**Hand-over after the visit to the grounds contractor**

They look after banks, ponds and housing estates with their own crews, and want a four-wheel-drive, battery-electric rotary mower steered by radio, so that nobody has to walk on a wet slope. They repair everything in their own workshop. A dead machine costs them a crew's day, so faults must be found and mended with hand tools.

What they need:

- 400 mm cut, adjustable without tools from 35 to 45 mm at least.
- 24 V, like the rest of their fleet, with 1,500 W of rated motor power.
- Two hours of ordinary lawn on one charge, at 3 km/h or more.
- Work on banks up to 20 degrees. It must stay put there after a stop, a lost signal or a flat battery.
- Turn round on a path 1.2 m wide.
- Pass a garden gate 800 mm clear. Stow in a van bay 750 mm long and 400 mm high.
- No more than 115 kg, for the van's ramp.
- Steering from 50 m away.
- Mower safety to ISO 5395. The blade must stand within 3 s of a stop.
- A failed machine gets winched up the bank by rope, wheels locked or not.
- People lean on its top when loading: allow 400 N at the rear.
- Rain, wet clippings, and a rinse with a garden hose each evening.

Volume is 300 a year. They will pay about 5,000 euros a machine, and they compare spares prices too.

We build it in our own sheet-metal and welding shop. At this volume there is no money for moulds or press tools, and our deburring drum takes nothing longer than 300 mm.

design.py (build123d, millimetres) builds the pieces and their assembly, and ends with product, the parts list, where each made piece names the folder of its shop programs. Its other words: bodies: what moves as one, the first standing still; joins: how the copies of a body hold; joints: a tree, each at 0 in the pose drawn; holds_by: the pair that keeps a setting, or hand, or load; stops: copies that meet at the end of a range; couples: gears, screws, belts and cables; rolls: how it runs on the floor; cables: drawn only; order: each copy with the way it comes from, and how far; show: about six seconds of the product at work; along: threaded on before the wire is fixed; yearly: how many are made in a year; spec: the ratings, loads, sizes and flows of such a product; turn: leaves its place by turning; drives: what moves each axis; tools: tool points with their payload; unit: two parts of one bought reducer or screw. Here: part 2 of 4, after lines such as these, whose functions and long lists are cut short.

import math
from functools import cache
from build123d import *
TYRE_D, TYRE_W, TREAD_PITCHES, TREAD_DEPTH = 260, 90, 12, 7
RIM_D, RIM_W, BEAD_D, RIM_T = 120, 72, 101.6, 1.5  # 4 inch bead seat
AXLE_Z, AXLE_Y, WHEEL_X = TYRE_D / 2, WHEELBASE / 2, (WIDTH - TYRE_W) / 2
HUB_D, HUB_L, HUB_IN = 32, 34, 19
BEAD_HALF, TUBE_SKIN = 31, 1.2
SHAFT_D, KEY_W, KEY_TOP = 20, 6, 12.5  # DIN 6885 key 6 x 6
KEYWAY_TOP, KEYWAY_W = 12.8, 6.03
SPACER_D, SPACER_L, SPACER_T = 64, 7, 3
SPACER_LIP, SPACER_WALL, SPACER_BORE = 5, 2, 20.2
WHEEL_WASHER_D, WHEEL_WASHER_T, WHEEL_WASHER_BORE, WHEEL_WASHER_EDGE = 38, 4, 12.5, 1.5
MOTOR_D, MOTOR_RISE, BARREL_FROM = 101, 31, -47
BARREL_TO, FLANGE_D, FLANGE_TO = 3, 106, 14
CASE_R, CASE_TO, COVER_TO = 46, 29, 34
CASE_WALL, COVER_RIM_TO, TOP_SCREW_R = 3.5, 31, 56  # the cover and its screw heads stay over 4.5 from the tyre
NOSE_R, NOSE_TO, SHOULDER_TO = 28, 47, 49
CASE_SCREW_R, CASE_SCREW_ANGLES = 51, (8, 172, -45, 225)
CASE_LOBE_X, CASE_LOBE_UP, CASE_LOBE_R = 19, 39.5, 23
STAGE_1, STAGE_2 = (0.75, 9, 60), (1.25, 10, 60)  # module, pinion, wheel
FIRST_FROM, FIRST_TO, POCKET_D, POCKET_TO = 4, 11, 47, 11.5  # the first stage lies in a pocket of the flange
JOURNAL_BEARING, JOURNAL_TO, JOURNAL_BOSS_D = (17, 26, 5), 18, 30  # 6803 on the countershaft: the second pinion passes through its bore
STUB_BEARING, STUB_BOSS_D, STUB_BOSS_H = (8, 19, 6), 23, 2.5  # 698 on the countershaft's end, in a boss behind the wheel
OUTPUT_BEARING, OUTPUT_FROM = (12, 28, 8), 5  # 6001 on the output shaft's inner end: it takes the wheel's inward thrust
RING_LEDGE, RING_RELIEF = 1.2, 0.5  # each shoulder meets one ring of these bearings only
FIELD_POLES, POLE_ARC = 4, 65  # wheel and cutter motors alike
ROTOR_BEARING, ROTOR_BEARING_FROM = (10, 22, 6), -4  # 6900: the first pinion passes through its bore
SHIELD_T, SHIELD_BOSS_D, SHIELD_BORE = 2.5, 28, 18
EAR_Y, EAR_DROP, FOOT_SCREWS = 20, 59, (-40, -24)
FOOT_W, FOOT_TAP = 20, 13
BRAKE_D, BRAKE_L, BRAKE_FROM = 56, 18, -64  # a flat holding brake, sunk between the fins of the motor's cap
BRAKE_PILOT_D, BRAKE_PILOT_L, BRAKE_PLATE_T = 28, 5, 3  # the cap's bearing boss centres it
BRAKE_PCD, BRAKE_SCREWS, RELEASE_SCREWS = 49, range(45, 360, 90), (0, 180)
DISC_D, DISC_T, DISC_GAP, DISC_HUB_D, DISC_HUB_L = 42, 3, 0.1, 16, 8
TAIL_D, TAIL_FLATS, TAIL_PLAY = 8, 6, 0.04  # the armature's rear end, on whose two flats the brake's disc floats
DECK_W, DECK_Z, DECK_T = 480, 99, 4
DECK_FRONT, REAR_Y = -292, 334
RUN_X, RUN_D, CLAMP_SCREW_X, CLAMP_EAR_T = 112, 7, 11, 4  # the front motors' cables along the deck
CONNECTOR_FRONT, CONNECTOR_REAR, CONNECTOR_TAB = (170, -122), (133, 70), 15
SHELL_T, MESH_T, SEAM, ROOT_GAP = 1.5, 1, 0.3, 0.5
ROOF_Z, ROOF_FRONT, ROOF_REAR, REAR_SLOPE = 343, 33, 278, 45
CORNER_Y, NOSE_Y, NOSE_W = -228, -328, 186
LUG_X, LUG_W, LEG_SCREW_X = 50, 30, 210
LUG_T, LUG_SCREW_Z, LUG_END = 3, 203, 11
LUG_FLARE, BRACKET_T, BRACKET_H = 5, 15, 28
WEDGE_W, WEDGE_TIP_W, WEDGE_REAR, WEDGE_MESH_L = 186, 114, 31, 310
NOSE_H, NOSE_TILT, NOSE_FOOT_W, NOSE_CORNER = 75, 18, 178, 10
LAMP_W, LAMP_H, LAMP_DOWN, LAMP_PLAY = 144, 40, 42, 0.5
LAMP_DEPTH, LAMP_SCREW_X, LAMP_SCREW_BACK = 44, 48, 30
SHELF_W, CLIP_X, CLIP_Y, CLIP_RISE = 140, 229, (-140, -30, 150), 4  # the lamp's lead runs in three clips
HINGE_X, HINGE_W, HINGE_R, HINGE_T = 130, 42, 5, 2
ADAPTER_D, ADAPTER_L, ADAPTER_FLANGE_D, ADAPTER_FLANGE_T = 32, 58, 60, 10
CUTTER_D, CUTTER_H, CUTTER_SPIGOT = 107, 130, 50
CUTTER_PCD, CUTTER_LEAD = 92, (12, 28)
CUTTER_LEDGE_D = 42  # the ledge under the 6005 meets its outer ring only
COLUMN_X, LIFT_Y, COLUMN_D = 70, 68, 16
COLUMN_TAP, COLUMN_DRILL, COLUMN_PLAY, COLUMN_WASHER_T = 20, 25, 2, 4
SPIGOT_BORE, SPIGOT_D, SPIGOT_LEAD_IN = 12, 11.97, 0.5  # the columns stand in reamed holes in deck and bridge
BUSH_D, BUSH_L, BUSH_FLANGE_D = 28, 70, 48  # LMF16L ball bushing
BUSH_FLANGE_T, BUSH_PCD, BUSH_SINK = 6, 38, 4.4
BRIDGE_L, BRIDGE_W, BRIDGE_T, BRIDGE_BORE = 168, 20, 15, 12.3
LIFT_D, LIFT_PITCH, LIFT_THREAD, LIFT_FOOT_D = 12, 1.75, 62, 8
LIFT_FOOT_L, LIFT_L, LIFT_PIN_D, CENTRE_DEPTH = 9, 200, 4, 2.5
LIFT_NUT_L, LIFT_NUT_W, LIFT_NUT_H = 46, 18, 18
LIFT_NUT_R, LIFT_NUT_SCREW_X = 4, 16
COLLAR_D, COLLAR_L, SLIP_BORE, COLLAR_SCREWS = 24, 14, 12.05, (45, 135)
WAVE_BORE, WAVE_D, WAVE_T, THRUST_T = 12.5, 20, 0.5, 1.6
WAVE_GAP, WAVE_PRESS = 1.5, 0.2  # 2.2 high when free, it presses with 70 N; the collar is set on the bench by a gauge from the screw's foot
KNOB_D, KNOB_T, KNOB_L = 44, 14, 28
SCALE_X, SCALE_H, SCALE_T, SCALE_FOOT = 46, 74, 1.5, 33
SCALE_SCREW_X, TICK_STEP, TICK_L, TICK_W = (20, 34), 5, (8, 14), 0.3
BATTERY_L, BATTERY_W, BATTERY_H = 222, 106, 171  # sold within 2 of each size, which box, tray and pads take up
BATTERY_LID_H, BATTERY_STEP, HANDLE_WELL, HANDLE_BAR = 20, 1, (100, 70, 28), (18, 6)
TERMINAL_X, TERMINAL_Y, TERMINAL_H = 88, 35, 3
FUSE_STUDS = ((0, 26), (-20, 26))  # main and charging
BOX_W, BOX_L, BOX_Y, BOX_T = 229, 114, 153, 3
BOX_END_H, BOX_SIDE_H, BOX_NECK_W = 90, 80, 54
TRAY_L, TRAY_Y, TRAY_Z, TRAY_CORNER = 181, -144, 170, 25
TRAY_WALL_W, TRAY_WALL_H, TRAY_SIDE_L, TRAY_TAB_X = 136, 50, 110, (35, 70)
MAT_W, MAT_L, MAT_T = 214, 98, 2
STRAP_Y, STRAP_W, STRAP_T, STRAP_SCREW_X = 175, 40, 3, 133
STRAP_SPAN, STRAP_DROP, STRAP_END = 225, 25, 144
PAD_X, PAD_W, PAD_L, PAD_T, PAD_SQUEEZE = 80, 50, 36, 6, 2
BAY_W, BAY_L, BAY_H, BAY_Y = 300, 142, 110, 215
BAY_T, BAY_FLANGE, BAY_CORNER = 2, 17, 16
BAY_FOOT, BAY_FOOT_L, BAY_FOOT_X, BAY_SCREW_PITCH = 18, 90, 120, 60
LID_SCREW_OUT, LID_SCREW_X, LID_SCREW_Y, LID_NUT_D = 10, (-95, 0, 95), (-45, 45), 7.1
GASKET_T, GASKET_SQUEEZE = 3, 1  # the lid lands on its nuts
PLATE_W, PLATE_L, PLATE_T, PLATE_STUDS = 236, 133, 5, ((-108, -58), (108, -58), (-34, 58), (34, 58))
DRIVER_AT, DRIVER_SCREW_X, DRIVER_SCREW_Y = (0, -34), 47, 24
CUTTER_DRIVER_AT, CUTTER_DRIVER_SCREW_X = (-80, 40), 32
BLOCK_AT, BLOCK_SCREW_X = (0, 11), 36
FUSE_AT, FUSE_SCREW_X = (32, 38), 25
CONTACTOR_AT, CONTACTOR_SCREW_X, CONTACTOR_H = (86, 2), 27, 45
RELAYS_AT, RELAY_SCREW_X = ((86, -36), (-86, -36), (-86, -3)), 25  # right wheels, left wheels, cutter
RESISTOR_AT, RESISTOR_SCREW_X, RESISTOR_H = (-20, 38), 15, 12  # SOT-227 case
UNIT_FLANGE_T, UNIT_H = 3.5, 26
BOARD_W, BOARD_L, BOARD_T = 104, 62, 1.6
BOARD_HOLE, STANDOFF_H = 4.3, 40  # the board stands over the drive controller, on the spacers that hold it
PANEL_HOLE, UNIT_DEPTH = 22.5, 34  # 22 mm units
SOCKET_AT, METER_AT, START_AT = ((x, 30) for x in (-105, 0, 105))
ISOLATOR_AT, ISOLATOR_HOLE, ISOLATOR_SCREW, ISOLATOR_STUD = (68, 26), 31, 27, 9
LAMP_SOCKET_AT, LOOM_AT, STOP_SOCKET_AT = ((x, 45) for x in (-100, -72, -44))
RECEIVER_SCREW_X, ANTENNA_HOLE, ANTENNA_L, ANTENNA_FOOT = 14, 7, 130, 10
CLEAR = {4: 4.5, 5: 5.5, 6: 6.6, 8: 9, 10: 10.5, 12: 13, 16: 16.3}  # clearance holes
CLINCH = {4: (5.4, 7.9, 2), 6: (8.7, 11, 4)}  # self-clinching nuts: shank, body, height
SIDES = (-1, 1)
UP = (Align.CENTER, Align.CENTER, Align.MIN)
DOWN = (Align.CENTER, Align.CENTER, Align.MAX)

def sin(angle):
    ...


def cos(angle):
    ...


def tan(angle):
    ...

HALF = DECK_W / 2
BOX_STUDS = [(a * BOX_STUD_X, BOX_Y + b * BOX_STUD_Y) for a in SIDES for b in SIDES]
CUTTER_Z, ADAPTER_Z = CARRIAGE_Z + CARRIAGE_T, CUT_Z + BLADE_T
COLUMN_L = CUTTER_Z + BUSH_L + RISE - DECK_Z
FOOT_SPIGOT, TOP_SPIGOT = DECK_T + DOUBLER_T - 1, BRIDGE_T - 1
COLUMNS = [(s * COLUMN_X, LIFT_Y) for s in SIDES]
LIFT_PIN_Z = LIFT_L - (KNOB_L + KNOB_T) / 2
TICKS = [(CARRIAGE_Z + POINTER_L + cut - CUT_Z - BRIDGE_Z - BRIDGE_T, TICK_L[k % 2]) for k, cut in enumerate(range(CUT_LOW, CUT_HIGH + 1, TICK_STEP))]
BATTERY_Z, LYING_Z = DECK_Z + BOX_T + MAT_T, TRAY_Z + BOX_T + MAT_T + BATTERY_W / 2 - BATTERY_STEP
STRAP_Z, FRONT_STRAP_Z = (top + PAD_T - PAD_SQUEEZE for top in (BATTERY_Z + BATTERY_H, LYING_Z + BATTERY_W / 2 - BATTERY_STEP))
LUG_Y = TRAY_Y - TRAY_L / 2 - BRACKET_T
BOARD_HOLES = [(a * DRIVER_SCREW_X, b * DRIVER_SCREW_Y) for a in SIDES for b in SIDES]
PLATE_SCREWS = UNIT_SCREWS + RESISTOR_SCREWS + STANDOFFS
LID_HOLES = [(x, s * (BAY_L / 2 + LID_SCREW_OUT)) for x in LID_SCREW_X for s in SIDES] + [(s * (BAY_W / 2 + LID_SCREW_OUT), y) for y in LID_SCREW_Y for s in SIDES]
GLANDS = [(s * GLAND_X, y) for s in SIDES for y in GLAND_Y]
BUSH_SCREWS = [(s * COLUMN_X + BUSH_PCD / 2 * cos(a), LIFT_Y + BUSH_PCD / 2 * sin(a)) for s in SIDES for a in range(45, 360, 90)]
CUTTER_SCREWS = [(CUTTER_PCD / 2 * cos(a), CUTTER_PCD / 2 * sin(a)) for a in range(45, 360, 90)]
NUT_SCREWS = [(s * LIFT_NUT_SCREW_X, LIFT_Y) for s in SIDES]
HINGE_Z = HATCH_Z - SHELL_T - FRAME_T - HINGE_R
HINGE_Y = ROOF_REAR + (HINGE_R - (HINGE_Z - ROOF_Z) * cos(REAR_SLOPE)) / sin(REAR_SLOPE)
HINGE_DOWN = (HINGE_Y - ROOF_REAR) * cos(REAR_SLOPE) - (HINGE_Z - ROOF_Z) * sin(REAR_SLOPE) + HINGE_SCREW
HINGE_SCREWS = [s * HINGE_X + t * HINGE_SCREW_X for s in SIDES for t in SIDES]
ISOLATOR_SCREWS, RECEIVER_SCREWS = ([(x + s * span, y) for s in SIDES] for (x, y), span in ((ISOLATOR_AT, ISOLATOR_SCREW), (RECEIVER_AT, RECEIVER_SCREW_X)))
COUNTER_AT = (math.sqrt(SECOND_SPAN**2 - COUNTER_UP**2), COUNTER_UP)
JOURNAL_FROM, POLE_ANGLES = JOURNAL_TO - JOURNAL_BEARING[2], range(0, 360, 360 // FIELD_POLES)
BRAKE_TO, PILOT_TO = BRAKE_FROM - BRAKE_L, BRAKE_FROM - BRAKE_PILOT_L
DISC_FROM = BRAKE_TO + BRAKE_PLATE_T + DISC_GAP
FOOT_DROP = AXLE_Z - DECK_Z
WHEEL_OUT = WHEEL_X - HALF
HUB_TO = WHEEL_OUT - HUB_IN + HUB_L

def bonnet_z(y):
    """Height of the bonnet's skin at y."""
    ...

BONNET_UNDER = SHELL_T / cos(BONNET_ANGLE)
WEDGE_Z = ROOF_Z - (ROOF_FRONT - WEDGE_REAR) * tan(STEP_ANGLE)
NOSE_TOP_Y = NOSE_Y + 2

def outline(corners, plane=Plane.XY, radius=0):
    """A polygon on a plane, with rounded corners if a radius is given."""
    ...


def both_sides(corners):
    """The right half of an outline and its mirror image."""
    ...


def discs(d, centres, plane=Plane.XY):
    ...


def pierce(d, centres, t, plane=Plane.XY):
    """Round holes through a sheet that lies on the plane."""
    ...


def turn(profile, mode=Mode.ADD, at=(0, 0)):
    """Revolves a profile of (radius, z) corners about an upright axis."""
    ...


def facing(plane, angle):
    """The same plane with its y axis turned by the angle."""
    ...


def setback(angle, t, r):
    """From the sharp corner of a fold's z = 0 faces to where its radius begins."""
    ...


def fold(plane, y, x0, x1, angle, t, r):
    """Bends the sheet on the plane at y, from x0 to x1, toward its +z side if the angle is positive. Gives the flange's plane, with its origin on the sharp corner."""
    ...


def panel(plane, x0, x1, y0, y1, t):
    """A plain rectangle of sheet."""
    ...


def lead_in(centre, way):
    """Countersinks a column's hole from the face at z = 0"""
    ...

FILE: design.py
def make_column():
    r, spigot, depth, foot, top = COLUMN_D / 2, SPIGOT_D / 2, COLUMN_DRILL, -FOOT_SPIGOT, COLUMN_L + TOP_SPIGOT
    with BuildPart() as column:
        turn([(0, foot), (spigot - 0.5, foot), (spigot, foot + 0.5), (spigot, 0), (r - 0.3, 0), (r, 0.3),
              (r, COLUMN_L - 0.3), (r - 0.3, COLUMN_L), (spigot, COLUMN_L), (spigot, top - 0.5), (spigot - 0.5, top), (0, top)])
        for z, way in ((foot, 1), (top, -1)):
            turn([(0, z), (4, z), (4, z + way * COLUMN_TAP), (3.4, z + way * COLUMN_TAP), (3.4, z + way * depth), (0, z + way * (depth + 3.4 / tan(70)))], Mode.SUBTRACT)  # M8
    return column.part


def make_bridge():
    with BuildPart() as bridge:
        Box(BRIDGE_L, BRIDGE_W, BRIDGE_T, align=UP)
        for x, _ in COLUMNS:
            pierce(SPIGOT_BORE, [(x, 0)], BRIDGE_T)
            lead_in((x, 0), 1)
        pierce(BRIDGE_BORE, [(0, 0)], BRIDGE_T)
        pierce(4, [(x, 0) for x in SCALE_SCREW_X], BRIDGE_T)  # M4
    return bridge.part


def make_height_scale():
    """Stands on the bridge beside the knob; the pointer's end shows the cut, a tick every 5."""
    t, w = SCALE_T, BRIDGE_W / 2
    back = setback(90, t, t)
    with BuildPart() as scale:
        panel(Plane.XY, -w, w, -SCALE_H, -back, t)
        foot = fold(Plane.XY, 0, -w, w, 90, t, t)
        panel(foot, -w, w, back, SCALE_FOOT, t)
        pierce(CLEAR[4], [(0, SCALE_X - x) for x in SCALE_SCREW_X], t, foot)
        for height, length in TICKS:
            with Locations((-w, -height, t)):
                Box(length, TICK_W, TICK_W, align=(Align.MIN, Align.CENTER, Align.MAX), mode=Mode.SUBTRACT)
    return scale.part


def make_friction_washer():  # bought
    """A bowed spring washer, as it sits between collar and bridge."""
    r, bow = WAVE_D / 2, WAVE_GAP + WAVE_PRESS - WAVE_T
    with BuildPart() as washer:
        with BuildSketch(Plane.XZ):
            with BuildLine():
                for z in (0, WAVE_T):
                    ThreePointArc((-r, z), (0, z + bow), (r, z))
                for s in SIDES:
                    Line((s * r, 0), (s * r, WAVE_T))
            make_face()
        extrude(amount=r, both=True)
        Cylinder(r - 0.01, 2 * WAVE_D, mode=Mode.INTERSECT)
        Hole(WAVE_BORE / 2)
    return washer.part


def make_lift_screw():
    r, foot = LIFT_D / 2, LIFT_FOOT_D / 2
    with BuildPart() as screw:
        turn([(0, CENTRE_DEPTH - LIFT_FOOT_L), (CENTRE_DEPTH * tan(30), -LIFT_FOOT_L), (foot - 0.5, -LIFT_FOOT_L),
              (foot, 0.5 - LIFT_FOOT_L), (foot, 0), (r - 1, 0), (r, 1), (r, LIFT_L - 0.5), (r - 0.5, LIFT_L), (0, LIFT_L)])
        extrude(discs(LIFT_PIN_D, [(0, LIFT_PIN_Z)], Plane.YZ), r, both=True, mode=Mode.SUBTRACT)
    return screw.part


def make_lift_collar():
    with BuildPart() as collar:
        Cylinder(COLLAR_D / 2, COLLAR_L, align=UP)
        Hole(SLIP_BORE / 2)
        chamfer(collar.edges().filter_by(GeomType.CIRCLE), 0.3)
        for angle in COLLAR_SCREWS:
            pierce(6, [(0, COLLAR_L / 2)], COLLAR_D, Plane.YZ.rotated((0, 0, angle)))  # M6
    return collar.part


def make_lift_knob():
    bore, hub, rim, under = SLIP_BORE / 2, COLLAR_D / 2, KNOB_D / 2, KNOB_L - KNOB_T
    with BuildPart() as knob:
        turn([(bore + 0.3, 0), (hub - 0.5, 0), (hub, 0.5), (hub, under), (rim - 1, under), (rim, under + 1),
              (rim, KNOB_L - 1), (rim - 1, KNOB_L), (bore + 0.3, KNOB_L), (bore, KNOB_L - 0.3), (bore, 0.3)])
        extrude(discs(LIFT_PIN_D, [(0, under / 2)], Plane.YZ), hub, both=True, mode=Mode.SUBTRACT)
    return knob.part


def make_lift_nut():
    with BuildPart() as nut:
        with BuildSketch():
            RectangleRounded(LIFT_NUT_L, LIFT_NUT_W, LIFT_NUT_R)
        extrude(amount=LIFT_NUT_H)
        Hole(LIFT_D / 2)  # M12
        pierce(CLEAR[5], [(x, 0) for x, _ in NUT_SCREWS], LIFT_NUT_H)
    return nut.part


def make_ball_bushing():  # bought
    with BuildPart() as bushing:
        Cylinder(BUSH_FLANGE_D / 2, BUSH_FLANGE_T, align=UP)
        Cylinder(BUSH_D / 2, BUSH_L, align=UP)
        Hole(COLUMN_D / 2 + 0.025)
        screws = [(x - COLUMN_X, y - LIFT_Y) for x, y in BUSH_SCREWS if x > 0]
        pierce(CLEAR[4], screws, BUSH_FLANGE_T)
        pierce(8, screws, BUSH_SINK)
    return bushing.part


def key_slot(length, middle):
    """A DIN 6885 key's seat in a shaft along Z, open toward +X."""
    with BuildSketch(Plane.YZ.offset(KEY_TOP - KEY_W)) as slot:
        with Locations((0, middle)):
            SlotOverall(length, KEY_W, rotation=90)
    return slot.sketch


def make_key(length):  # bought
    with BuildPart() as key:
        extrude(key_slot(length, 0), KEY_W)
    return key.part


def make_bearing(bore, outside, width):  # part of a bought motor
    a, b = bore / 2 + 0.02, outside / 2
    near, far = a + (b - a) * 0.3, b - (b - a) * 0.3
    with BuildPart() as bearing:
        turn([(a, 0), (near, 0), (near, 0.6), (far, 0.6), (far, 0), (b, 0), (b, width), (far, width), (far, width - 0.6), (near, width - 0.6), (near, width), (a, width)])
    return bearing.part


def make_magnet_shell(outer, inner, length):  # part of a bought motor
    with BuildPart() as magnet:
        revolve(outline([(inner, 0), (outer, 0), (outer, length), (inner, length)], Plane.XZ.rotated((0, 0, -POLE_ARC / 2))), Axis.Z, POLE_ARC)
    return magnet.part


def make_cutter_magnet():  # bought
    return make_magnet_shell(49, 40.5, 72)


def make_cutter_barrel():  # bought
    with BuildPart() as barrel:
        turn([(49, 14), (CUTTER_D / 2, 14), (CUTTER_D / 2, CUTTER_H - 26), (49, CUTTER_H - 26)])
    return barrel.part


def make_cutter_flange():  # bought
    ledge, floor = CUTTER_LEDGE_D / 2, 1 - RING_RELIEF
    with BuildPart() as flange:
        turn([(14, -4), (CUTTER_SPIGOT / 2, -4), (CUTTER_SPIGOT / 2, 0), (CUTTER_D / 2, 0), (CUTTER_D / 2, 14), (23.5, 14), (23.5, 1),
              (ledge, 1), (ledge, floor), (14, floor)])
        pierce(6, CUTTER_SCREWS, 12)  # M6
    return flange.part


def make_cutter_cap():  # bought
    r, top = CUTTER_D / 2, CUTTER_H
    with BuildPart() as cap:
        turn([(49, top - 26), (r, top - 26), (r, top - 6), (r - 6, top), (0, top), (0, top - 2),
              (14, top - 2), (14, top - 11), (18, top - 11), (18, top - 5), (45, top - 5), (49, top - 9)])
        with Locations((0, 0, top - 14.5)), PolarLocations(31, FIELD_POLES):  # brush boxes
            Box(22, 14, 19)
        with Locations((*CUTTER_LEAD, top)):  # two-pole socket, with the cable's plug latched in
            Box(32, 16, 14, align=UP)
    return cap.part


def make_cutter_armature():  # bought
    shoulder, tip, top = ADAPTER_Z + ADAPTER_L - CUTTER_Z, ADAPTER_Z + 2 - CUTTER_Z, CUTTER_H
    with BuildPart() as armature:
        turn([(0, tip), (SHAFT_D / 2 - 0.5, tip), (SHAFT_D / 2 - 0.02, tip + 0.5), (SHAFT_D / 2 - 0.02, shoulder),
              (12.5, shoulder), (12.5, 13), (15, 13), (15, 17), (32, 17), (36, 27), (40, 27), (40, 91), (36, 91), (32, 101),
              (19.5, 101), (19.5, top - 13), (8, top - 13), (8, top - 11), (6, top - 11), (6, top - 3), (0, top - 3)])
        extrude(key_slot(40, (tip + shoulder) / 2), KEY_W, mode=Mode.SUBTRACT)
        pierce(10, [(0, 0)], 28, Plane.XY.offset(tip))  # M10
    return armature.part


# Wheel drives, along Z from the skirt outward, with Y up
MOTOR_AXIS = (0, MOTOR_RISE)
CASE_SCREWS = [(CASE_SCREW_R * cos(a), CASE_SCREW_R * sin(a)) for a in CASE_SCREW_ANGLES] + [(0, TOP_SCREW_R)]


def case_outline(z, wall=0):
    """The gear housing's section: round about the output, with shoulders over the countershaft."""
    with BuildSketch(Plane.XY.offset(z)) as section:
        Circle(CASE_R - wall)
        with Locations((0, CASE_LOBE_UP)):
            SlotCenterToCenter(2 * CASE_LOBE_X, 2 * (CASE_LOBE_R - wall))
        with Locations(*CASE_SCREWS):
            Circle(6 - wall / 4, mode=Mode.SUBTRACT if wall else Mode.ADD)
    return section.sketch

def make_gear_housing():  # bought
    _, seat, width = JOURNAL_BEARING
    with BuildPart() as housing:
        turn([(0, BARREL_TO), (FLANGE_D / 2, BARREL_TO), (FLANGE_D / 2, FLANGE_TO - 1), (FLANGE_D / 2 - 1, FLANGE_TO), (0, FLANGE_TO)], at=MOTOR_AXIS)
        extrude(case_outline(BARREL_TO), CASE_TO - BARREL_TO)
        for s in SIDES:  # mounting ears
            extrude(outline([(s * (EAR_Y + 8), -EAR_DROP), (s * 36, -25), (s * 8, -42), (s * (EAR_Y - 8), -EAR_DROP)], Plane.XY.offset(BARREL_TO)), 13)
        ears = [(s * EAR_Y, -EAR_DROP) for s in SIDES]
        extrude(discs(18, ears), 18)
        pierce(8, ears, 18)  # M8
        extrude(case_outline(FLANGE_TO, CASE_WALL), CASE_TO, mode=Mode.SUBTRACT)
        extrude(discs(JOURNAL_BOSS_D, [COUNTER_AT], Plane.XY.offset(FLANGE_TO)), JOURNAL_TO - FLANGE_TO)
        for d, floor in ((OUTPUT_BEARING[1], OUTPUT_FROM), (OUTPUT_BEARING[1] - 2 * RING_LEDGE, OUTPUT_FROM - RING_RELIEF)):
            pierce(d, [(0, 0)], FLANGE_TO - floor, Plane.XY.offset(floor))
        for d, centre, to in ((POCKET_D, COUNTER_AT, POCKET_TO), (12, MOTOR_AXIS, POCKET_TO), (seat - 2 * RING_LEDGE, COUNTER_AT, JOURNAL_TO)):
            pierce(d, [centre], to - BARREL_TO, Plane.XY.offset(BARREL_TO))
        pierce(seat, [COUNTER_AT], width, Plane.XY.offset(JOURNAL_FROM))
        extrude(discs(7, [(s * 46 * cos(50), MOTOR_RISE + 46 * sin(50)) for s in SIDES], Plane.XY.offset(FLANGE_TO)), 2)  # heads of the through bolts
    return housing.part


def make_gear_cover():  # bought
    _, seat, width = STUB_BEARING
    boss, top = STUB_BOSS_D / 2, COVER_TO + STUB_BOSS_H
    with BuildPart() as cover:
        extrude(case_outline(CASE_TO), COVER_RIM_TO - CASE_TO)
        extrude(case_outline(COVER_RIM_TO, CASE_WALL), COVER_TO - COVER_RIM_TO)
        turn([(0, COVER_TO), (NOSE_R + 6, COVER_TO), (NOSE_R, COVER_TO + 5), (NOSE_R, NOSE_TO), (0, NOSE_TO)])
        extrude(discs(7, CASE_SCREWS, Plane.XY.offset(COVER_RIM_TO)), COVER_TO - COVER_RIM_TO)  # screw heads
        turn([(0, CASE_TO), (23.5, CASE_TO), (23.5, 42), (20, 42), (20, NOSE_TO), (0, NOSE_TO)], Mode.SUBTRACT)
        turn([(0, COVER_TO), (boss, COVER_TO), (boss, top - 1.5), (boss - 1.5, top), (0, top)], at=COUNTER_AT)
        for d, depth in ((seat, width), (seat - 2 * RING_LEDGE, width + RING_RELIEF)):
            pierce(d, [COUNTER_AT], depth, Plane.XY.offset(CASE_TO))
    return cover.part


def make_motor_barrel():  # bought
    with BuildPart() as barrel:
        extrude(discs(MOTOR_D, [MOTOR_AXIS], Plane.XY.offset(BARREL_FROM)), BARREL_TO - BARREL_FROM)
        panel(Plane.XY.offset(BARREL_FROM), -FOOT_W / 2, FOOT_W / 2, -FOOT_DROP, 0, FOOT_SCREWS[1] + 8 - BARREL_FROM)  # foot
        pierce(MOTOR_D - 8, [MOTOR_AXIS], BARREL_TO - BARREL_FROM, Plane.XY.offset(BARREL_FROM))
        extrude(discs(8, [(0, z) for z in FOOT_SCREWS], Plane.XZ.offset(FOOT_DROP)), -FOOT_TAP, mode=Mode.SUBTRACT)  # M8
    return barrel.part


def make_motor_cap():  # bought
    r, z, seat, pilot = MOTOR_D / 2 + 0.5, BARREL_FROM, BRAKE_D / 2 + 0.5, BRAKE_PILOT_D / 2
    with BuildPart() as cap:
        turn([(r - 4, z), (r, z), (r, z - 10), (r - 3, z - 12), (seat, z - 16), (seat, BRAKE_FROM), (pilot, BRAKE_FROM), (pilot, PILOT_TO),
              (SHIELD_BORE / 2, PILOT_TO), (SHIELD_BORE / 2, z - 20), (11, z - 20), (11, z - 14), (16, z - 14), (r - 4, z - 8)])
        for angle in range(0, 360, 20):  # cooling fins
            extrude(outline([(seat, z - 14), (seat, z - 19), (r - 7, z - 15), (r - 6, z - 11)], Plane.XZ.rotated((0, 0, angle))), 0.9, both=True)
        with Locations((0, 0, z - 7)), PolarLocations(25, FIELD_POLES):  # brush boxes
            Box(22, 10, 13)
        with Locations((0, -44, z - 13)):  # lead grommet
            Box(14, 9, 8)
    return cap.part


def make_wheel_brake():  # bought
    """Without current its springs clamp the disc. Magnet, springs and plates are drawn in one and released"""
    r, bore, room = BRAKE_D / 2, BRAKE_PILOT_D / 2, DISC_D / 2 + 0.5
    back, front = DISC_FROM - DISC_GAP, DISC_FROM + DISC_T + DISC_GAP
    with BuildPart() as brake:
        turn([(bore, BRAKE_FROM), (r, BRAKE_FROM), (r, BRAKE_TO), (0, BRAKE_TO), (0, back), (room, back), (room, front), (bore, front)])
        for angles, d, high in ((BRAKE_SCREWS, 5.5, 1.5), (RELEASE_SCREWS, 4, 1)):  # screw heads; the two set screws, turned in, free the wheel for towing
            extrude(discs(d, [(BRAKE_PCD / 2 * cos(a), BRAKE_PCD / 2 * sin(a)) for a in angles], Plane.XY.offset(BRAKE_TO)), -high)
    return brake.part


def tail_section(z, play=0):
    """The armature's rear end with its two flats"""
    with BuildSketch(Plane.XY.offset(z)) as section:
        Circle((TAIL_D - play) / 2)
        Rectangle(TAIL_FLATS - play, TAIL_D + 1, mode=Mode.INTERSECT)
    return section.sketch


def make_brake_disc():  # bought
    with BuildPart() as disc:
        with Locations((0, 0, DISC_FROM)):
            Cylinder(DISC_D / 2, DISC_T, align=UP)
            Cylinder(DISC_HUB_D / 2, DISC_HUB_L, align=UP)
        extrude(tail_section(DISC_FROM), DISC_HUB_L, mode=Mode.SUBTRACT)
    return disc.part


def make_end_shield():  # bought
    """Sits in the barrel's mouth: it carries the armature's front bearing and shuts the first stage's pocket."""
    _, seat, width = ROTOR_BEARING
    rim, boss, back, front = MOTOR_D / 2 - 4, SHIELD_BOSS_D / 2, ROTOR_BEARING_FROM, BARREL_TO
    with BuildPart() as shield:
        turn([(seat / 2, back), (boss, back), (boss, front - SHIELD_T), (rim, front - SHIELD_T), (rim, front),
              (SHIELD_BORE / 2, front), (SHIELD_BORE / 2, back + width), (seat / 2, back + width)])
    return shield.part


def make_armature():  # bought
    z, stack, pinion = BARREL_FROM, BARREL_TO - 9, STAGE_1[0] * STAGE_1[1] / 2 - 0.05
    r, hollow, head = ROTOR_BEARING[0] / 2, SHIELD_BOSS_D / 2 + 1.5, BARREL_TO - SHIELD_T - 1.5
    with BuildPart() as armature:
        turn([(0, z - 21), (r, z - 21), (r, z - 14), (r + 1, z - 14), (r + 1, z - 12), (13.5, z - 12), (13.5, z + 1),
              (30, z + 1), (34, z + 8), (38, z + 8), (38, stack), (34, stack), (32, head), (hollow, head), (hollow, stack), (r + 1, stack),
              (r + 1, ROTOR_BEARING_FROM), (r, ROTOR_BEARING_FROM), (r, BARREL_TO), (pinion, BARREL_TO), (pinion, FIRST_TO), (0, FIRST_TO)])
        extrude(tail_section(DISC_FROM + 1, TAIL_PLAY), z - DISC_FROM)
    return armature.part


def make_countershaft():  # bought; gears at their pitch circles
    wheel, pinion, r = STAGE_1[0] * STAGE_1[2] / 2 - 0.05, STAGE_2[0] * STAGE_2[1] / 2 - 0.05, JOURNAL_BEARING[0] / 2
    stub, end, teeth = STUB_BEARING[0] / 2, CASE_TO + STUB_BEARING[2], CASE_TO - RING_RELIEF
    with BuildPart() as shaft:
        turn([(0, FIRST_FROM), (wheel, FIRST_FROM), (wheel, FIRST_TO), (r + RING_LEDGE, FIRST_TO), (r + RING_LEDGE, JOURNAL_FROM), (r, JOURNAL_FROM), (r, JOURNAL_TO),
              (pinion, JOURNAL_TO), (pinion, teeth), (stub + RING_LEDGE, teeth), (stub + RING_LEDGE, CASE_TO), (stub, CASE_TO), (stub, end), (0, end)])
    return shaft.part


def make_output_shaft():  # bought; its gear at the pitch circle
    gear, r, tip = STAGE_2[0] * STAGE_2[2] / 2 - 0.05, SHAFT_D / 2 - 0.02, HUB_TO + WHEEL_WASHER_T + 16
    journal, end, shoulder = OUTPUT_BEARING[0] / 2, OUTPUT_FROM + RING_RELIEF, OUTPUT_FROM + OUTPUT_BEARING[2]
    with BuildPart() as shaft:
        turn([(0, end), (journal, end), (journal, shoulder), (8, shoulder), (8, 18.5), (gear, 18.5), (gear, 28.5), (15, 28.5), (15, 30), (12.5, 30),
              (12.5, SHOULDER_TO), (r, SHOULDER_TO), (r, HUB_TO - 2.5), (r - 0.5, HUB_TO - 2), (6, HUB_TO - 2), (6, tip - 1), (5, tip), (0, tip)])
        extrude(key_slot(25, HUB_TO - HUB_L / 2), KEY_W, mode=Mode.SUBTRACT)
    return shaft.part


def make_shaft_seal():  # bought
    with BuildPart() as seal:
        turn([(20, 0), (20, 5), (12.52, 5), (12.52, 1), (14, 1), (14, 3.5), (18.5, 3.5), (18.5, 0)])
    return seal.part


def make_wheel_spacer():  # its lip keeps grass from the seal
    r, bore, hub = SPACER_D / 2, SPACER_BORE / 2, HUB_D / 2
    with BuildPart() as spacer:
        turn([(bore + 0.3, 0), (r - SPACER_WALL, 0), (r - SPACER_WALL, -SPACER_LIP), (r, -SPACER_LIP), (r, SPACER_T - 1),
              (r - 1, SPACER_T), (hub, SPACER_T), (hub, SPACER_L - 0.5), (hub - 0.5, SPACER_L), (bore, SPACER_L), (bore, 0.3)])
    return spacer.part


def make_wheel_washer():
    with BuildPart() as washer:
        Cylinder(WHEEL_WASHER_D / 2, WHEEL_WASHER_T, align=UP)
        chamfer(washer.edges().sort_by(Axis.Z)[-1], WHEEL_WASHER_EDGE)
        Hole(WHEEL_WASHER_BORE / 2)
    return washer.part


def make_rim():  # bought
    """Two pressed dishes on a keyed hub, about the wheel's middle plane."""
    seat, lip, half, t = BEAD_D / 2, RIM_D / 2, RIM_W / 2, RIM_T
    with BuildPart() as rim:
        with BuildSketch(Plane.XZ) as section:
            with BuildLine():
                FilletPolyline((HUB_D / 2 - 1, 0), (seat - 5, 0), (seat - 3, half - 18), (seat, half - 14), (seat, half - 5), (lip, half - 3), radius=2.5)
                Line((lip, half - 3), (lip, half))
                FilletPolyline((lip, half), (lip - 3, half), (seat - t, half - 3), (seat - t, half - 13),
                               (seat - 3 - t, half - 17), (seat - 6 - t, t), (24, t), (20, 8), (HUB_D / 2 - 1, 8), radius=2.5)
                Line((HUB_D / 2 - 1, 8), (HUB_D / 2 - 1, 0))
            make_face()
            mirror(about=Plane.XZ)
        revolve(axis=Axis.Z)
        with Locations((0, 0, -HUB_IN)):
            Cylinder(HUB_D / 2, HUB_L, align=UP)
        Hole(SHAFT_D / 2 + 0.02)
        Box(KEYWAY_TOP, KEYWAY_W, RIM_W, align=(Align.MIN, Align.CENTER, Align.CENTER), mode=Mode.SUBTRACT)
    return rim.part


def make_valve():  # bought
    with BuildPart() as valve:
        turn([(0, 0), (6, 0), (4.5, 6), (3.5, 16), (4.5, 16), (4.5, 27), (3.5, 28), (0, 28)])
    return valve.part


def tread_block(w, l, waist, notch):
    """A dog-bone block's outline, w across the tyre, with a notch in each end."""
    with BuildSketch() as block:
        Polygon(*[(s * x, s * y) for s in (1, -1) for x, y in ((w / 2, -l / 2), (w / 2, -l / 5), (w / 2 - notch, 0),
            (w / 2, l / 5), (w / 2, l / 2), (w / 3, l / 2), (w / 5, waist / 2), (-w / 5, waist / 2), (-w / 3, l / 2))], align=None)
    return block.sketch


def around(points):
    """Half of a tyre's section, from the bead to the crown, and its other half."""
    return [*points, *((r, -z) for r, z in points[-2::-1])]


LINING = [(RIM_D / 2, BEAD_HALF - 5), (72, 35), (88, 40), (101, 34), (111, 23), (TYRE_D / 2 - TREAD_DEPTH - 6, 0)]


def make_tyre():  # bought; the blocks have straight sides
    crown, half, seat, bead = TYRE_D / 2 - TREAD_DEPTH, TYRE_W / 2, BEAD_D / 2, BEAD_HALF
    skin = [(RIM_D / 2 + 0.5, bead + 1.5), (72, half - 4), (88, half), (104, half - 6), (116, 26), (crown, 0)]
    # radius, offset, tilt, phase, width, length, height
    rows = [(crown, 0, 0, 0, 26, 20, TREAD_DEPTH - 0.2), (119, 19.5, 22, 0.5, 26, 19, TREAD_DEPTH - 1), (110, 33.5, 52, 0, 13, 17, 5)]
    with BuildPart() as tyre:
        with BuildSketch(Plane.XZ):
            with BuildLine():
                Spline(*around(skin))
                Spline(*around(LINING))
                for s in SIDES:
                    Polyline((skin[0][0], s * skin[0][1]), (seat + 2.5, s * (bead + 0.4)),
                             (seat, s * (bead - 2.5)), (seat, s * (bead - 7)), (LINING[0][0], s * LINING[0][1]))
            make_face()
        revolve(axis=Axis.Z)
        blocks = []
        for r, z, tilt, phase, w, l, h in rows:
            for s in SIDES if z else (1,):
                base = Plane((r, 0, s * z), (-s * sin(tilt), 0, cos(tilt)), (cos(tilt), 0, s * sin(tilt)))
                block = extrude(base.offset(-3.5) * tread_block(w, l, 0.6 * l, 0.12 * w), h + 3.5, mode=Mode.PRIVATE)
                blocks.append((block - base.offset(h) * Box(w, 1.6, 4, mode=Mode.PRIVATE), phase))
        for s in SIDES:  # ribs on the shoulders
            base = Plane((104, 0, s * 38.5), (-s * sin(58), 0, cos(58)), (cos(58), 0, s * sin(58)))
            blocks += [(base * Box(14, 4.5, 6, mode=Mode.PRIVATE), phase) for phase in (0.36, 0.64)]
        add([block.rotate(Axis.Z, (k + phase) * 360 / TREAD_PITCHES) for block, phase in blocks for k in range(TREAD_PITCHES)])
        turn([(crown - 2, -1), (crown + 1.5, -1), (crown + 1.5, 1), (crown - 2, 1)])  # centre rib
    return tyre.part


def make_inner_tube():  # bought
    with BuildPart() as tube:
        for wall, mode in ((0, Mode.ADD), (TUBE_SKIN, Mode.SUBTRACT)):
            lining = around([(r - wall * sin(a), z - wall * cos(a)) for (r, z), a in zip(LINING, (-20, -20, 0, 45, 65, 90))])
            with BuildSketch(Plane.XZ):
                with BuildLine():
                    Spline(*lining)
                    Polyline(lining[0], *((BEAD_D / 2 + wall, s * (BEAD_HALF - 7 - wall)) for s in (1, -1)), lining[-1])
                make_face()
            revolve(axis=Axis.Z, mode=mode)
    return tube.part


# Batteries
def strap_walls(half, height, middle, top):
    """Both side walls of box or tray, each with a neck up to an ear for the strap"""
    t = BOX_T
    back, tab = setback(90, t, t), setback(-90, t, t)
    for s in SIDES:
        side = fold(facing(Plane.XY, 90 * s), BOX_W / 2, -half, half, 90, t, t)
        panel(side, -half, half, back, height, t)
        neck = both_sides([(BOX_NECK_W / 2, height), (STRAP_W / 2, top - 4 * tab), (STRAP_W / 2, top - t - tab)])
        extrude(outline([(s * middle + x, z) for x, z in neck], side), t)
        ends = s * middle - STRAP_W / 2, s * middle + STRAP_W / 2
        ear = fold(side, top - t, *ends, -90, t, t)
        panel(ear, *ends, tab, STRAP_END - BOX_W / 2, t)
        pierce(CLINCH[6][0], [(s * middle, STRAP_SCREW_X - BOX_W / 2)], t, ear)


def make_battery_box():
    t = BOX_T
    back = setback(90, t, t)
    w, l = BOX_W / 2 - back, BOX_L / 2 - back
    with BuildPart() as box:
        panel(Plane.XY, -w, w, -l, l, t)
        pierce(6, [(x, y - BOX_Y) for x, y in BOX_STUDS], t)
        for angle in (0, 180):
            panel(fold(facing(Plane.XY, angle), BOX_L / 2, -w, w, 90, t, t), -w, w, back, BOX_END_H, t)
        strap_walls(l, BOX_SIDE_H, STRAP_Y - BOX_Y, STRAP_Z - STRAP_DROP - DECK_Z)
    return box.part


def make_battery_tray():
    """Its front wall carries the shell's nose; two tabs at the rear leave room for the terminals and the cutter."""
    t, wall = BOX_T, TRAY_WALL_W / 2
    back = setback(90, t, t)
    w, l = BOX_W / 2 - back, TRAY_L / 2 - back
    with BuildPart() as tray:
        extrude(outline(both_sides([(w - TRAY_CORNER, -l), (w, TRAY_CORNER - l), (w, l)])), t)
        panel(fold(facing(Plane.XY, 180), TRAY_L / 2, -wall, wall, 90, t, t), -wall, wall, back, TRAY_WALL_H, t)
        for s in SIDES:
            ends = [s * x for x in TRAY_TAB_X]
            panel(fold(Plane.XY, TRAY_L / 2, *ends, 90, t, t), *ends, back, TRAY_WALL_H, t)
        strap_walls(TRAY_SIDE_L / 2, TRAY_WALL_H, 0, FRONT_STRAP_Z - STRAP_DROP - TRAY_Z)
    return tray.part


def make_battery_strap():
    """A hat over the battery, from ear to ear."""
    t, w, half = STRAP_T, STRAP_W / 2, STRAP_SPAN / 2
    down, out = setback(-90, t, t), setback(90, t, t)
    with BuildPart() as strap:
        panel(Plane.XY, down - half, half - down, -w, w, t)
        for s in SIDES:
            side = fold(facing(Plane.XY, 90 * s), half, -w, w, -90, t, t)
            panel(side, -w, w, down, STRAP_DROP - out, t)
            ear = fold(side, STRAP_DROP, -w, w, 90, t, t)
            panel(ear, -w, w, out, STRAP_END - half, t)
            pierce(CLEAR[6], [(0, STRAP_SCREW_X - half)], t, ear)
    return strap.part


def make_battery_mat():
    with BuildPart() as mat:
        with BuildSketch():
            RectangleRounded(MAT_W, MAT_L, 6)
        extrude(amount=MAT_T)
    return mat.part


def make_strap_pad():
    with BuildPart() as pad:
        with BuildSketch():
            RectangleRounded(PAD_W, PAD_L, 5)
        extrude(amount=PAD_T)
    return pad.part


def make_battery():  # bought
    terminals = [(s * TERMINAL_X, -TERMINAL_Y) for s in SIDES]
    with BuildPart() as battery:
        with BuildSketch():
            RectangleRounded(BATTERY_L - 2 * BATTERY_STEP, BATTERY_W - 2 * BATTERY_STEP, 5)
        extrude(amount=BATTERY_H - BATTERY_LID_H)
        with BuildSketch(Plane.XY.offset(BATTERY_H - BATTERY_LID_H)):
            RectangleRounded(BATTERY_L, BATTERY_W, 6)
        extrude(amount=BATTERY_LID_H)
        with Locations((0, 0, BATTERY_H)):  # carrying handle, flush in the lid
            Box(*HANDLE_WELL, align=DOWN, mode=Mode.SUBTRACT)
            Box(HANDLE_WELL[0], *HANDLE_BAR, align=DOWN)
        extrude(discs(16, terminals, Plane.XY.offset(BATTERY_H)), TERMINAL_H)
        pierce(6, terminals, 14, Plane.XY.offset(BATTERY_H + TERMINAL_H - 14))  # M6
    return battery.part


def make_ring_lug():  # bought
    with BuildPart() as lug:
        with BuildSketch():
            with Locations((5, 0)):
                SlotOverall(23, 13)
        extrude(amount=2)
        extrude(discs(9, [(0, 4.5)], Plane.YZ.offset(10)), 14)
        pierce(6.4, [(0, 0)], 2)
    return lug.part


def make_main_fuse():  # bought
    """A bar on the battery's terminal with the main and the charging fuse."""
    with BuildPart() as fuse:
        panel(Plane.XY, -8, 8, -8, 20, 2)
        panel(Plane.XY, -32, 14, 13, 39, 14)
        extrude(discs(10, FUSE_STUDS, Plane.XY.offset(14)), 6)
        pierce(6.4, [(0, 0)], 2)
    return fuse.part


def make_terminal_boot():  # bought
    """A soft cap that is pushed onto the bolt's head, open toward the lug."""
    with BuildPart() as boot:
        turn([(10, -4), (11.5, -4), (11.5, 8), (10, 9.5), (0, 9.5), (0, 0.5), (7, 0.5), (7, 8), (10, 8)])
        with BuildSketch():
            RegularPolygon(4.95, 6, major_radius=False)
        extrude(amount=4, mode=Mode.SUBTRACT)
        extrude(outline([(8, 0), (4, -8.5), (13, -8.5), (13, 8.5), (4, 8.5)], Plane.XY.offset(-4)), 11.5, mode=Mode.SUBTRACT)
    return boot.part


# Electrical bay
def make_bay():  # its corners and mitres are welded tight and dressed flat
    t = BAY_T
    back, out = setback(90, t, t), setback(-90, t, t)
    with BuildPart() as bay:
        panel(Plane.XY, back - BAY_W / 2, BAY_W / 2 - back, back - BAY_L / 2, BAY_L / 2 - back, t)
        pierce(5, PLATE_STUDS, t)  # pressed-in studs leave the floor tight
        pierce(CLEAR[16], GLANDS, t)
        for angle, reach, span in ((0, BAY_L, BAY_W), (90, BAY_W, BAY_L), (180, BAY_L, BAY_W), (270, BAY_W, BAY_L)):
            w, wide = span / 2 - back, span / 2 - t - SEAM
            wall = fold(facing(Plane.XY, angle), reach / 2, -w, w, 90, t, t)
            extrude(outline(both_sides([(w, back), (wide, 2 * back), (wide, BAY_H - t - out)]), wall), t)
            flange = fold(wall, BAY_H - t, -wide, wide, -90, t, t)
            mitre = [(span / 2 + y - SEAM, y) for y in (2 * out, BAY_FLANGE - BAY_CORNER / 2)]
            extrude(outline(both_sides([(wide, out), *mitre, (span / 2 + BAY_FLANGE - BAY_CORNER - SEAM, BAY_FLANGE)]), flange), t)
            pierce(LID_NUT_D, [(x, LID_SCREW_OUT) for x in (LID_SCREW_X if span == BAY_W else LID_SCREW_Y)], t, flange)
            if angle == 0:
                pierce(ISOLATOR_HOLE, [ISOLATOR_AT], t, wall)
                pierce(CLINCH[4][0], ISOLATOR_SCREWS, t, wall)
                pierce(12.3, [LAMP_SOCKET_AT, LOOM_AT, STOP_SOCKET_AT], t, wall)
    return bay.part


def make_bay_foot():
    with BuildPart() as foot:
        Box(BAY_FOOT, BAY_FOOT_L, BAY_FOOT, align=UP)
        pierce(6, [(0, s * BAY_SCREW_PITCH / 2) for s in SIDES], BAY_FOOT)  # M6
    return foot.part


def lid_blank(t, hole):
    """The outline and holes that the lid and its gasket share."""
    x, y, cut = BAY_W / 2 + BAY_FLANGE, BAY_L / 2 + BAY_FLANGE, BAY_CORNER
    extrude(outline(both_sides([(x - cut, -y), (x, cut - y), (x, y - cut), (x - cut, y)]), radius=4), t)
    pierce(hole, LID_HOLES, t)


def make_bay_lid():
    with BuildPart() as lid:
        lid_blank(BAY_T, CLEAR[4])
        pierce(PANEL_HOLE, [SOCKET_AT, METER_AT, START_AT], BAY_T)
    return lid.part


def make_bay_gasket():
    with BuildPart() as gasket:
        lid_blank(GASKET_T, LID_NUT_D + 0.1)
        with BuildSketch():
            RectangleRounded(BAY_W - 2 * BAY_T, BAY_L - 2 * BAY_T, 6)
        extrude(amount=GASKET_T, mode=Mode.SUBTRACT)
    return gasket.part


def make_mounting_plate():  # spreads the controllers' heat into the bay's floor
    with BuildPart() as plate:
        with BuildSketch():
            RectangleRounded(PLATE_W, PLATE_L, 4)
        extrude(amount=PLATE_T)
        pierce(CLEAR[5], PLATE_STUDS, PLATE_T)
        pierce(4, PLATE_SCREWS, PLATE_T)  # M4
    return plate.part


def make_control_board():
    with BuildPart() as board:
        Box(BOARD_W, BOARD_L, BOARD_T, align=UP)
        pierce(BOARD_HOLE, BOARD_HOLES, BOARD_T)
    return board.part


DRIVER_TERMINALS = {"front right": (34, 7), "rear right": (34, -11), "front left": (-34, 7), "rear left": (-34, -11),
                    "front right brake": (20, 13), "rear right brake": (20, -17), "front left brake": (-20, 13), "rear left brake": (-20, -17),
                    "plus": (12, 24), "minus": (-12, 24), "signal": (0, 24)}
CUTTER_DRIVER_TERMINALS = {"motor": (6, -18), "plus": (20, 14), "minus": (20, -4), "signal": (-20, -18)}
BLOCK_TERMINALS = {"feed": (26, 0), "drive plus": (12, -6), "cutter plus": (12, 6),
                   "return": (-12, 6), "drive minus": (-12, -6), "cutter minus": (-26, 6), "small minus": (-26, -6)}
FUSE_TERMINALS = {"in": (12, 0), "out": (-12, 0)}
CONTACTOR_TERMINALS = {"in": (0, 10), "out": (-6, -8), "coil": (14, -12)}
RELAY_TERMINALS = {(a, b): (12 * a, 9 * b) for a in SIDES for b in SIDES} | {"coil": (0, 0)}
RESISTOR_TERMINALS = {"in": (0, -6), "out": (0, 6)}


def housed_unit(w, l, terminals, screw_x, screw_y=0, height=UNIT_H):
    """A bought unit: a case on a flange, with screw terminals on top."""
    with BuildPart() as unit:
        with BuildSketch():
            RectangleRounded(2 * screw_x + 10, l, 3)
        extrude(amount=UNIT_FLANGE_T)
        with BuildSketch():
            RectangleRounded(w, l, 2)
        extrude(amount=height - 4)
        with Locations(*terminals.values()):
            Box(8, 8, height, align=UP)
        pierce(CLEAR[4], {(a * screw_x, b * screw_y) for a in SIDES for b in SIDES}, UNIT_FLANGE_T)
    return unit.part


def make_drive_controller():  # bought
    return housed_unit(82, BOARD_L, DRIVER_TERMINALS, DRIVER_SCREW_X, DRIVER_SCREW_Y)


def make_cutter_controller():  # bought
    return housed_unit(54, 48, CUTTER_DRIVER_TERMINALS, CUTTER_DRIVER_SCREW_X)


def make_distribution_block():  # bought
    return housed_unit(62, 24, BLOCK_TERMINALS, BLOCK_SCREW_X)


def make_cutter_fuse():  # bought
    return housed_unit(40, 18, FUSE_TERMINALS, FUSE_SCREW_X)


def make_contactor():  # bought
    return housed_unit(44, 40, CONTACTOR_TERMINALS, CONTACTOR_SCREW_X, height=CONTACTOR_H)


def make_brake_relay():  # bought
    return housed_unit(40, 30, RELAY_TERMINALS, RELAY_SCREW_X)


def make_brake_resistor():  # bought
    with BuildPart() as resistor:
        Box(38, 25, 2, align=UP)
        Box(21, 25, RESISTOR_H - 2, align=UP)
        with Locations(*RESISTOR_TERMINALS.values()):
            Box(8, 8, RESISTOR_H, align=UP)
        pierce(4.2, [(s * RESISTOR_SCREW_X, 0) for s in SIDES], 2)
    return resistor.part


def make_motor_connector():  # bought
    """A keyed plug and socket with two poles for the motor and two for its brake, latched together, with a screw tab."""
    with BuildPart() as connector:
        Box(16, 30, 12, align=UP)
        with Locations((0, 2, 12)):
            Box(5, 12, 2, align=UP)
        with Locations((10, 0)):
            Box(22, 12, CLAMP_EAR_T, align=UP)
        pierce(CLEAR[4], [(CONNECTOR_TAB, 0)], CLAMP_EAR_T)
    return connector.part


def make_cable_clamp():  # bought
    """A saddle that presses a cable onto the deck."""
    with BuildPart() as clamp:
        Box(2 * CLAMP_SCREW_X + 10, 12, CLAMP_EAR_T, align=UP)
        Box(2 * CLAMP_SCREW_X - 10, 12, RUN_D + 3, align=UP)
        with BuildSketch(Plane.XZ):
            SlotOverall(2 * RUN_D - 0.6, RUN_D, rotation=90)
        extrude(amount=6, both=True, mode=Mode.SUBTRACT)
        pierce(CLEAR[4], [(s * CLAMP_SCREW_X, 0) for s in SIDES], CLAMP_EAR_T)
    return clamp.part


def make_lead_clip():  # bought
    with BuildPart() as clip:
        Box(16, 16, 1.5, align=UP)
        Box(8, 7, CLIP_RISE + 3, align=UP)
        with BuildSketch(Plane.YZ):
            with Locations((0, CLIP_RISE)):
                Circle(2)
                Rectangle(3, 4, align=(Align.CENTER, Align.MIN))
        extrude(amount=4, both=True, mode=Mode.SUBTRACT)
    return clip.part


def make_m12_socket():  # bought
    with BuildPart() as socket:
        with BuildSketch():
            RegularPolygon(7.5, 6, major_radius=False)
        extrude(amount=3)
        turn([(0, -10), (6, -10), (6, 12), (0, 12)])  # M12 x 1.5 behind, M12 x 1 in front
    return socket.part


def make_m12_plug():  # bought
    """A right-angled plug, moulded onto its lead."""
    with BuildPart() as plug:
        turn([(6, 0), (7.5, 0), (7.5, 10), (6.5, 11), (6.5, 22), (0, 22), (0, 8), (6, 8)])
        extrude(discs(10, [(0, 16)], Plane.XZ), 24)
    return plug.part


# Lamp, about the middle of its opening, with Z out of the nose
def make_lamp_case():  # bought
    with BuildPart() as case:
        with BuildSketch(Plane.XY.offset(3)):
            RectangleRounded(LAMP_W, LAMP_H, 3)
        extrude(amount=-LAMP_DEPTH)
        for z, rim, depth in ((3, 9, 1.5), (1.5, 6, 20.5)):  # the bezel overlaps the lens
            with BuildSketch(Plane.XY.offset(z)):
                RectangleRounded(LAMP_W - rim, LAMP_H - rim, 3)
            extrude(amount=-depth, mode=Mode.SUBTRACT)
        with Locations((0, 0, 3 - LAMP_DEPTH)):  # cooling fins
            with GridLocations(9, 0, 14, 1):
                Box(4, LAMP_H, 5, align=UP, mode=Mode.SUBTRACT)
        extrude(discs(5, [(s * LAMP_SCREW_X, -LAMP_SCREW_BACK) for s in SIDES], Plane.XZ.offset(LAMP_H / 2)), -11, mode=Mode.SUBTRACT)  # M5
    return case.part


def make_lamp_reflector():  # bought
    with BuildPart() as reflector:
        with BuildSketch(Plane.XY.offset(-19)):
            RectangleRounded(LAMP_W - 6, LAMP_H - 6, 3)
        extrude(amount=18)
        for s in SIDES:
            for z, w, h in ((-1, 52, 25), (-16, 22, 12)):
                with BuildSketch(Plane((s * 31, 0, z))):
                    Rectangle(w, h)
            loft(mode=Mode.SUBTRACT)
            turn([(0, -16), (5, -16), (5, -11), (3.5, -8), (0, -7)], at=(s * 31, 0))
    return reflector.part


def make_lamp_lens():  # bought
    with BuildPart() as lens:
        with BuildSketch(Plane.XY.offset(-1)):
            RectangleRounded(LAMP_W - 6, LAMP_H - 6, 3)
        extrude(amount=2.5)
    return lens.part


# Controls; each stands on z = 0 with Z pointing out
def panel_unit(head):
    """A bought 22 mm unit: the head's profile, the M22 barrel and the contact block."""
    with BuildPart() as unit:
        turn([(0, -UNIT_DEPTH), (9.5, -UNIT_DEPTH), (9.5, -14), (11, -14), (11, 0), *head])
    return unit.part

def make_stop_button():  # bought
    return panel_unit([(15, 0), (15, 4), (9, 6), (9, 13), (20, 13), (20, 19), (15, 23), (0, 24)])


def make_start_button():  # bought
    return panel_unit([(14, 0), (14, 5), (10, 6), (10, 9), (0, 9)])


def make_battery_meter():  # bought
    return panel_unit([(15, 0), (15, 8), (13, 10), (12, 9), (0, 9)])


def make_charging_socket():  # bought; its cap is drawn shut, in one with it
    return panel_unit([(15, 0), (15, 3), (12, 3), (12, 4), (14, 4), (14, 10), (13, 11), (0, 11)])


def make_panel_nut():  # bought
    with BuildPart() as nut:
        with BuildSketch():
            RegularPolygon(13.5, 8, major_radius=False)
            Circle(11, mode=Mode.SUBTRACT)
        extrude(amount=5)
    return nut.part


def make_isolator():  # bought
    with BuildPart() as isolator:
        with BuildSketch():
            RectangleRounded(42, 2 * ISOLATOR_SCREW + 12, 8)
        extrude(amount=4)
        turn([(0, -26), (15, -26), (15, 4), (14, 14), (0, 14)])
        with Locations((0, 0, 14)):
            Box(36, 9, 13, align=UP)
        extrude(discs(8, [(0, s * ISOLATOR_STUD) for s in SIDES], Plane.XY.offset(-26)), 26 - UNIT_DEPTH)  # studs
        pierce(CLEAR[4], [(0, s * ISOLATOR_SCREW) for s in SIDES], 4)
    return isolator.part


def make_receiver():  # bought
    with BuildPart() as receiver:
        with BuildSketch():
            RectangleRounded(2 * RECEIVER_SCREW_X + 10, 28, 4)
        extrude(amount=-20)
        Cylinder(3.175, SHELL_T + 8, align=UP)  # SMA socket
        pierce(4, [(s * RECEIVER_SCREW_X, 0) for s in SIDES], -9)  # M4
    return receiver.part


def make_antenna_foot():  # bought
    with BuildPart() as foot:
        Cylinder(5, ANTENNA_FOOT, align=UP)
        pierce(6.35, [(0, 0)], 9)
    return foot.part


def make_antenna():  # bought
    """Lies along the rear slope when parked; for work it is swung up, and stands 60 over the roof."""
    with BuildPart() as antenna:
        Cylinder(5, 10, align=UP)
        extrude(discs(8, [(0, 5)], Plane.YZ), -ANTENNA_L)
    return antenna.part


# Standard parts
HEADS = {"socket": {4: (7, 4), 5: (8.5, 5), 6: (10, 6), 8: (13, 8)},
         "button": {4: (7.6, 2.2), 5: (9.5, 2.75), 6: (10.5, 3.3)}, "hexagon": {6: (10, 4), 8: (13, 5.3), 10: (16, 6.4)}}
HEX_KEY = {4: 2.5, 5: 3, 6: 4, 8: 6}


@cache
def make_screw(kind, d, length):
    across, high = HEADS[kind][d]
    r, tip = across / 2, 0.12 * d
    with BuildPart() as screw:
        turn([(0, -length), (d / 2 - tip, -length), (d / 2, tip - length), (d / 2, 0), (0, 0)])
        if kind == "hexagon":
            with BuildSketch():
                RegularPolygon(r, 6, major_radius=False)
            extrude(amount=high)
        else:
            turn([(0, 0), (r, 0), (r, 0.9 * high), (0.9 * r, high), (0, high)] if kind == "socket" else [(0, 0),
                (r, 0), (r, 0.15 * high), (0.9 * r, 0.42 * high), (0.68 * r, 0.78 * high), (0.43 * r, high), (0, high)])
            with BuildSketch(Plane.XY.offset(high)):
                RegularPolygon(HEX_KEY[d] / 2, 6, major_radius=False)
            extrude(amount=-0.55 * high, mode=Mode.SUBTRACT)
    return screw.part


def make_nut(d, flats, high, collar=0):
    with BuildPart() as nut:
        with BuildSketch():
            RegularPolygon(flats / 2, 6, major_radius=False)
        extrude(amount=high)
        if collar:
            turn([(0, high), (0.47 * flats, high), (0.4 * flats, high + collar), (0, high + collar)])
        Hole(d / 2)
    return nut.part


def make_washer(bore, outside, t):
    with BuildPart() as washer:
        Cylinder(outside / 2, t, align=UP)
        Hole(bore / 2)
    return washer.part


@cache
def make_clinch_nut(d):
    shank, body, high = CLINCH[d]
    with BuildPart() as nut:
        turn([(d / 2, -0.9), (shank / 2, -0.9), (shank / 2, 0), (body / 2, 0), (body / 2, high), (d / 2, high)])
    return nut.part


def make_pin(d, length, edge):
    with BuildPart() as pin:
        Cylinder(d / 2, length, align=UP)
        chamfer(pin.edges().filter_by(GeomType.CIRCLE), edge)
    return pin.part


def make_stud(d, length):
    with BuildPart() as stud:
        Cylinder(d / 2, length, align=UP)
        chamfer(stud.edges().sort_by(Axis.Z)[-1], 0.6)
    return stud.part


def make_rod(d, length):
    with BuildPart() as rod:
        Cylinder(d / 2, length, align=DOWN)
        chamfer(rod.edges().sort_by(Axis.Z)[0], 0.6)
    return rod.part


def make_spring_pin(d, wall, length):
    """ISO 8752, as it sits in its drilled hole: sprung down from 0.5 oversize."""
    with BuildPart() as pin:
        add(make_pin(d + 0.04, length, wall / 2))
        Hole(d / 2 - wall)
        Box(d, 0.1 * d, length, align=(Align.MIN, Align.CENTER, Align.MIN), mode=Mode.SUBTRACT)
    return pin.part


def make_set_screw(d, length):
    with BuildPart() as screw:
        turn([(0, -length), (0.4 * d, -length), (d / 2, 0.1 * d - length), (d / 2, 0), (0, 0)])
        with BuildSketch():
            RegularPolygon(d / 4, 6, major_radius=False)
        extrude(amount=-0.4 * d, mode=Mode.SUBTRACT)
    return screw.part


def make_gland(d, flats, dome, length, bore):
    with BuildPart() as gland:
        with BuildSketch():
            RegularPolygon(flats / 2, 6, major_radius=False)
        extrude(amount=3.5)
        neck = 0.4 * flats
        turn([(0, -8), (d / 2, -8), (d / 2, 0), (neck, 0.5), (neck, 5.5), (dome / 2, 5.5),
              (dome / 2, length - 6), (0.47 * dome, length - 4), (neck, length), (0, length)])
        Hole(bore / 2)
    return gland.part


def make_standoff():  # bought
    with BuildPart() as standoff:
        with BuildSketch():
            RegularPolygon(3.5, 6, major_radius=False)
        extrude(amount=STANDOFF_H)
        Cylinder(2, 8, align=DOWN)
        pierce(4, [(0, 0)], -9, Plane.XY.offset(STANDOFF_H))
    return standoff.part


# Places
X, Y, Z = Vector(1, 0, 0), Vector(0, 1, 0), Vector(0, 0, 1)


def at(point, z_dir=Z, x_dir=None):
    """The place whose origin is the point and whose Z is z_dir."""
    return Location(Plane(point, x_dir or (Y if abs(z_dir.X) > 0.9 else X), z_dir))


CORNERS = {"front right": (-1, -1), "rear right": (-1, 1), "front left": (1, -1), "rear left": (1, 1)}
DRIVES = [at((s * HALF, t * AXLE_Y, AXLE_Z), s * X, s * Y) for s, t in CORNERS.values()]
WHEELS = [drive * Pos(0, 0, WHEEL_OUT) for drive in DRIVES]
MOTORS = [drive * Pos(*MOTOR_AXIS) for drive in DRIVES]
WEDGE_WAY = Vector(0, NOSE_Y - WEDGE_REAR, bonnet_z(NOSE_Y) - WEDGE_Z).normalized()
WEDGE_UP = WEDGE_WAY.cross(X)
WEDGE = at((0, WEDGE_REAR, WEDGE_Z), WEDGE_UP, -X)
NOSE_OUT = Vector(0, -cos(NOSE_TILT), -sin(NOSE_TILT))
NOSE_UP = NOSE_OUT.cross(X)
NOSE = at((0, NOSE_TOP_Y, bonnet_z(NOSE_TOP_Y) - BONNET_UNDER), NOSE_OUT, X)
LAMP = NOSE * Pos(0, -LAMP_DOWN)
SHELF = LAMP * Pos(0, -LAMP_H / 2 - LUG_T) * Rot(-90, 0, 0)
HINGES = [Pos(s * HINGE_X, HINGE_Y, HINGE_Z) for s in SIDES]
SLOPE_OUT, SLOPE_DOWN = Vector(0, sin(REAR_SLOPE), cos(REAR_SLOPE)), Vector(0, cos(REAR_SLOPE), -sin(REAR_SLOPE))
SLOPE_SCREWS = [Vector(x, ROOF_REAR, ROOF_Z) + SLOPE_DOWN * HINGE_DOWN for x in HINGE_SCREWS]
BATTERIES = [Pos(0, BOX_Y, BATTERY_Z), Pos(0, TRAY_Y - BATTERY_H / 2, LYING_Z) * Rot(-90, 0, 180)]
STRAPS = [Pos(0, STRAP_Y, STRAP_Z), Pos(0, TRAY_Y, FRONT_STRAP_Z)]
STRAP_EARS = [strap * Pos(s * STRAP_SCREW_X, 0, -STRAP_DROP) for strap in STRAPS for s in SIDES]
# Plus, minus and the two ends of the link, each with X along its lug
POLES = [BATTERIES[k] * Pos(s * TERMINAL_X, -TERMINAL_Y, BATTERY_H + TERMINAL_H) * Rot(0, 0, angle) for k, s, angle in ((0, -1, 0), (1, 1, 0), (0, 1, -90), (1, -1, 90))]
MAIN_FUSE, POLE_BOLTS = POLES[0] * Rot(0, 0, -90), [pole * Pos(0, 0, 2) for pole in POLES]
# The faces that the shell's two lugs and two legs lie on
BRACKETS = [*(at((s * LUG_X, LUG_Y, LUG_SCREW_Z), -Y) for s in SIDES), *(at((s * LEG_SCREW_X, REAR_Y - SHELL_T, DECK_Z + BRACKET_H / 2), Y) for s in SIDES)]
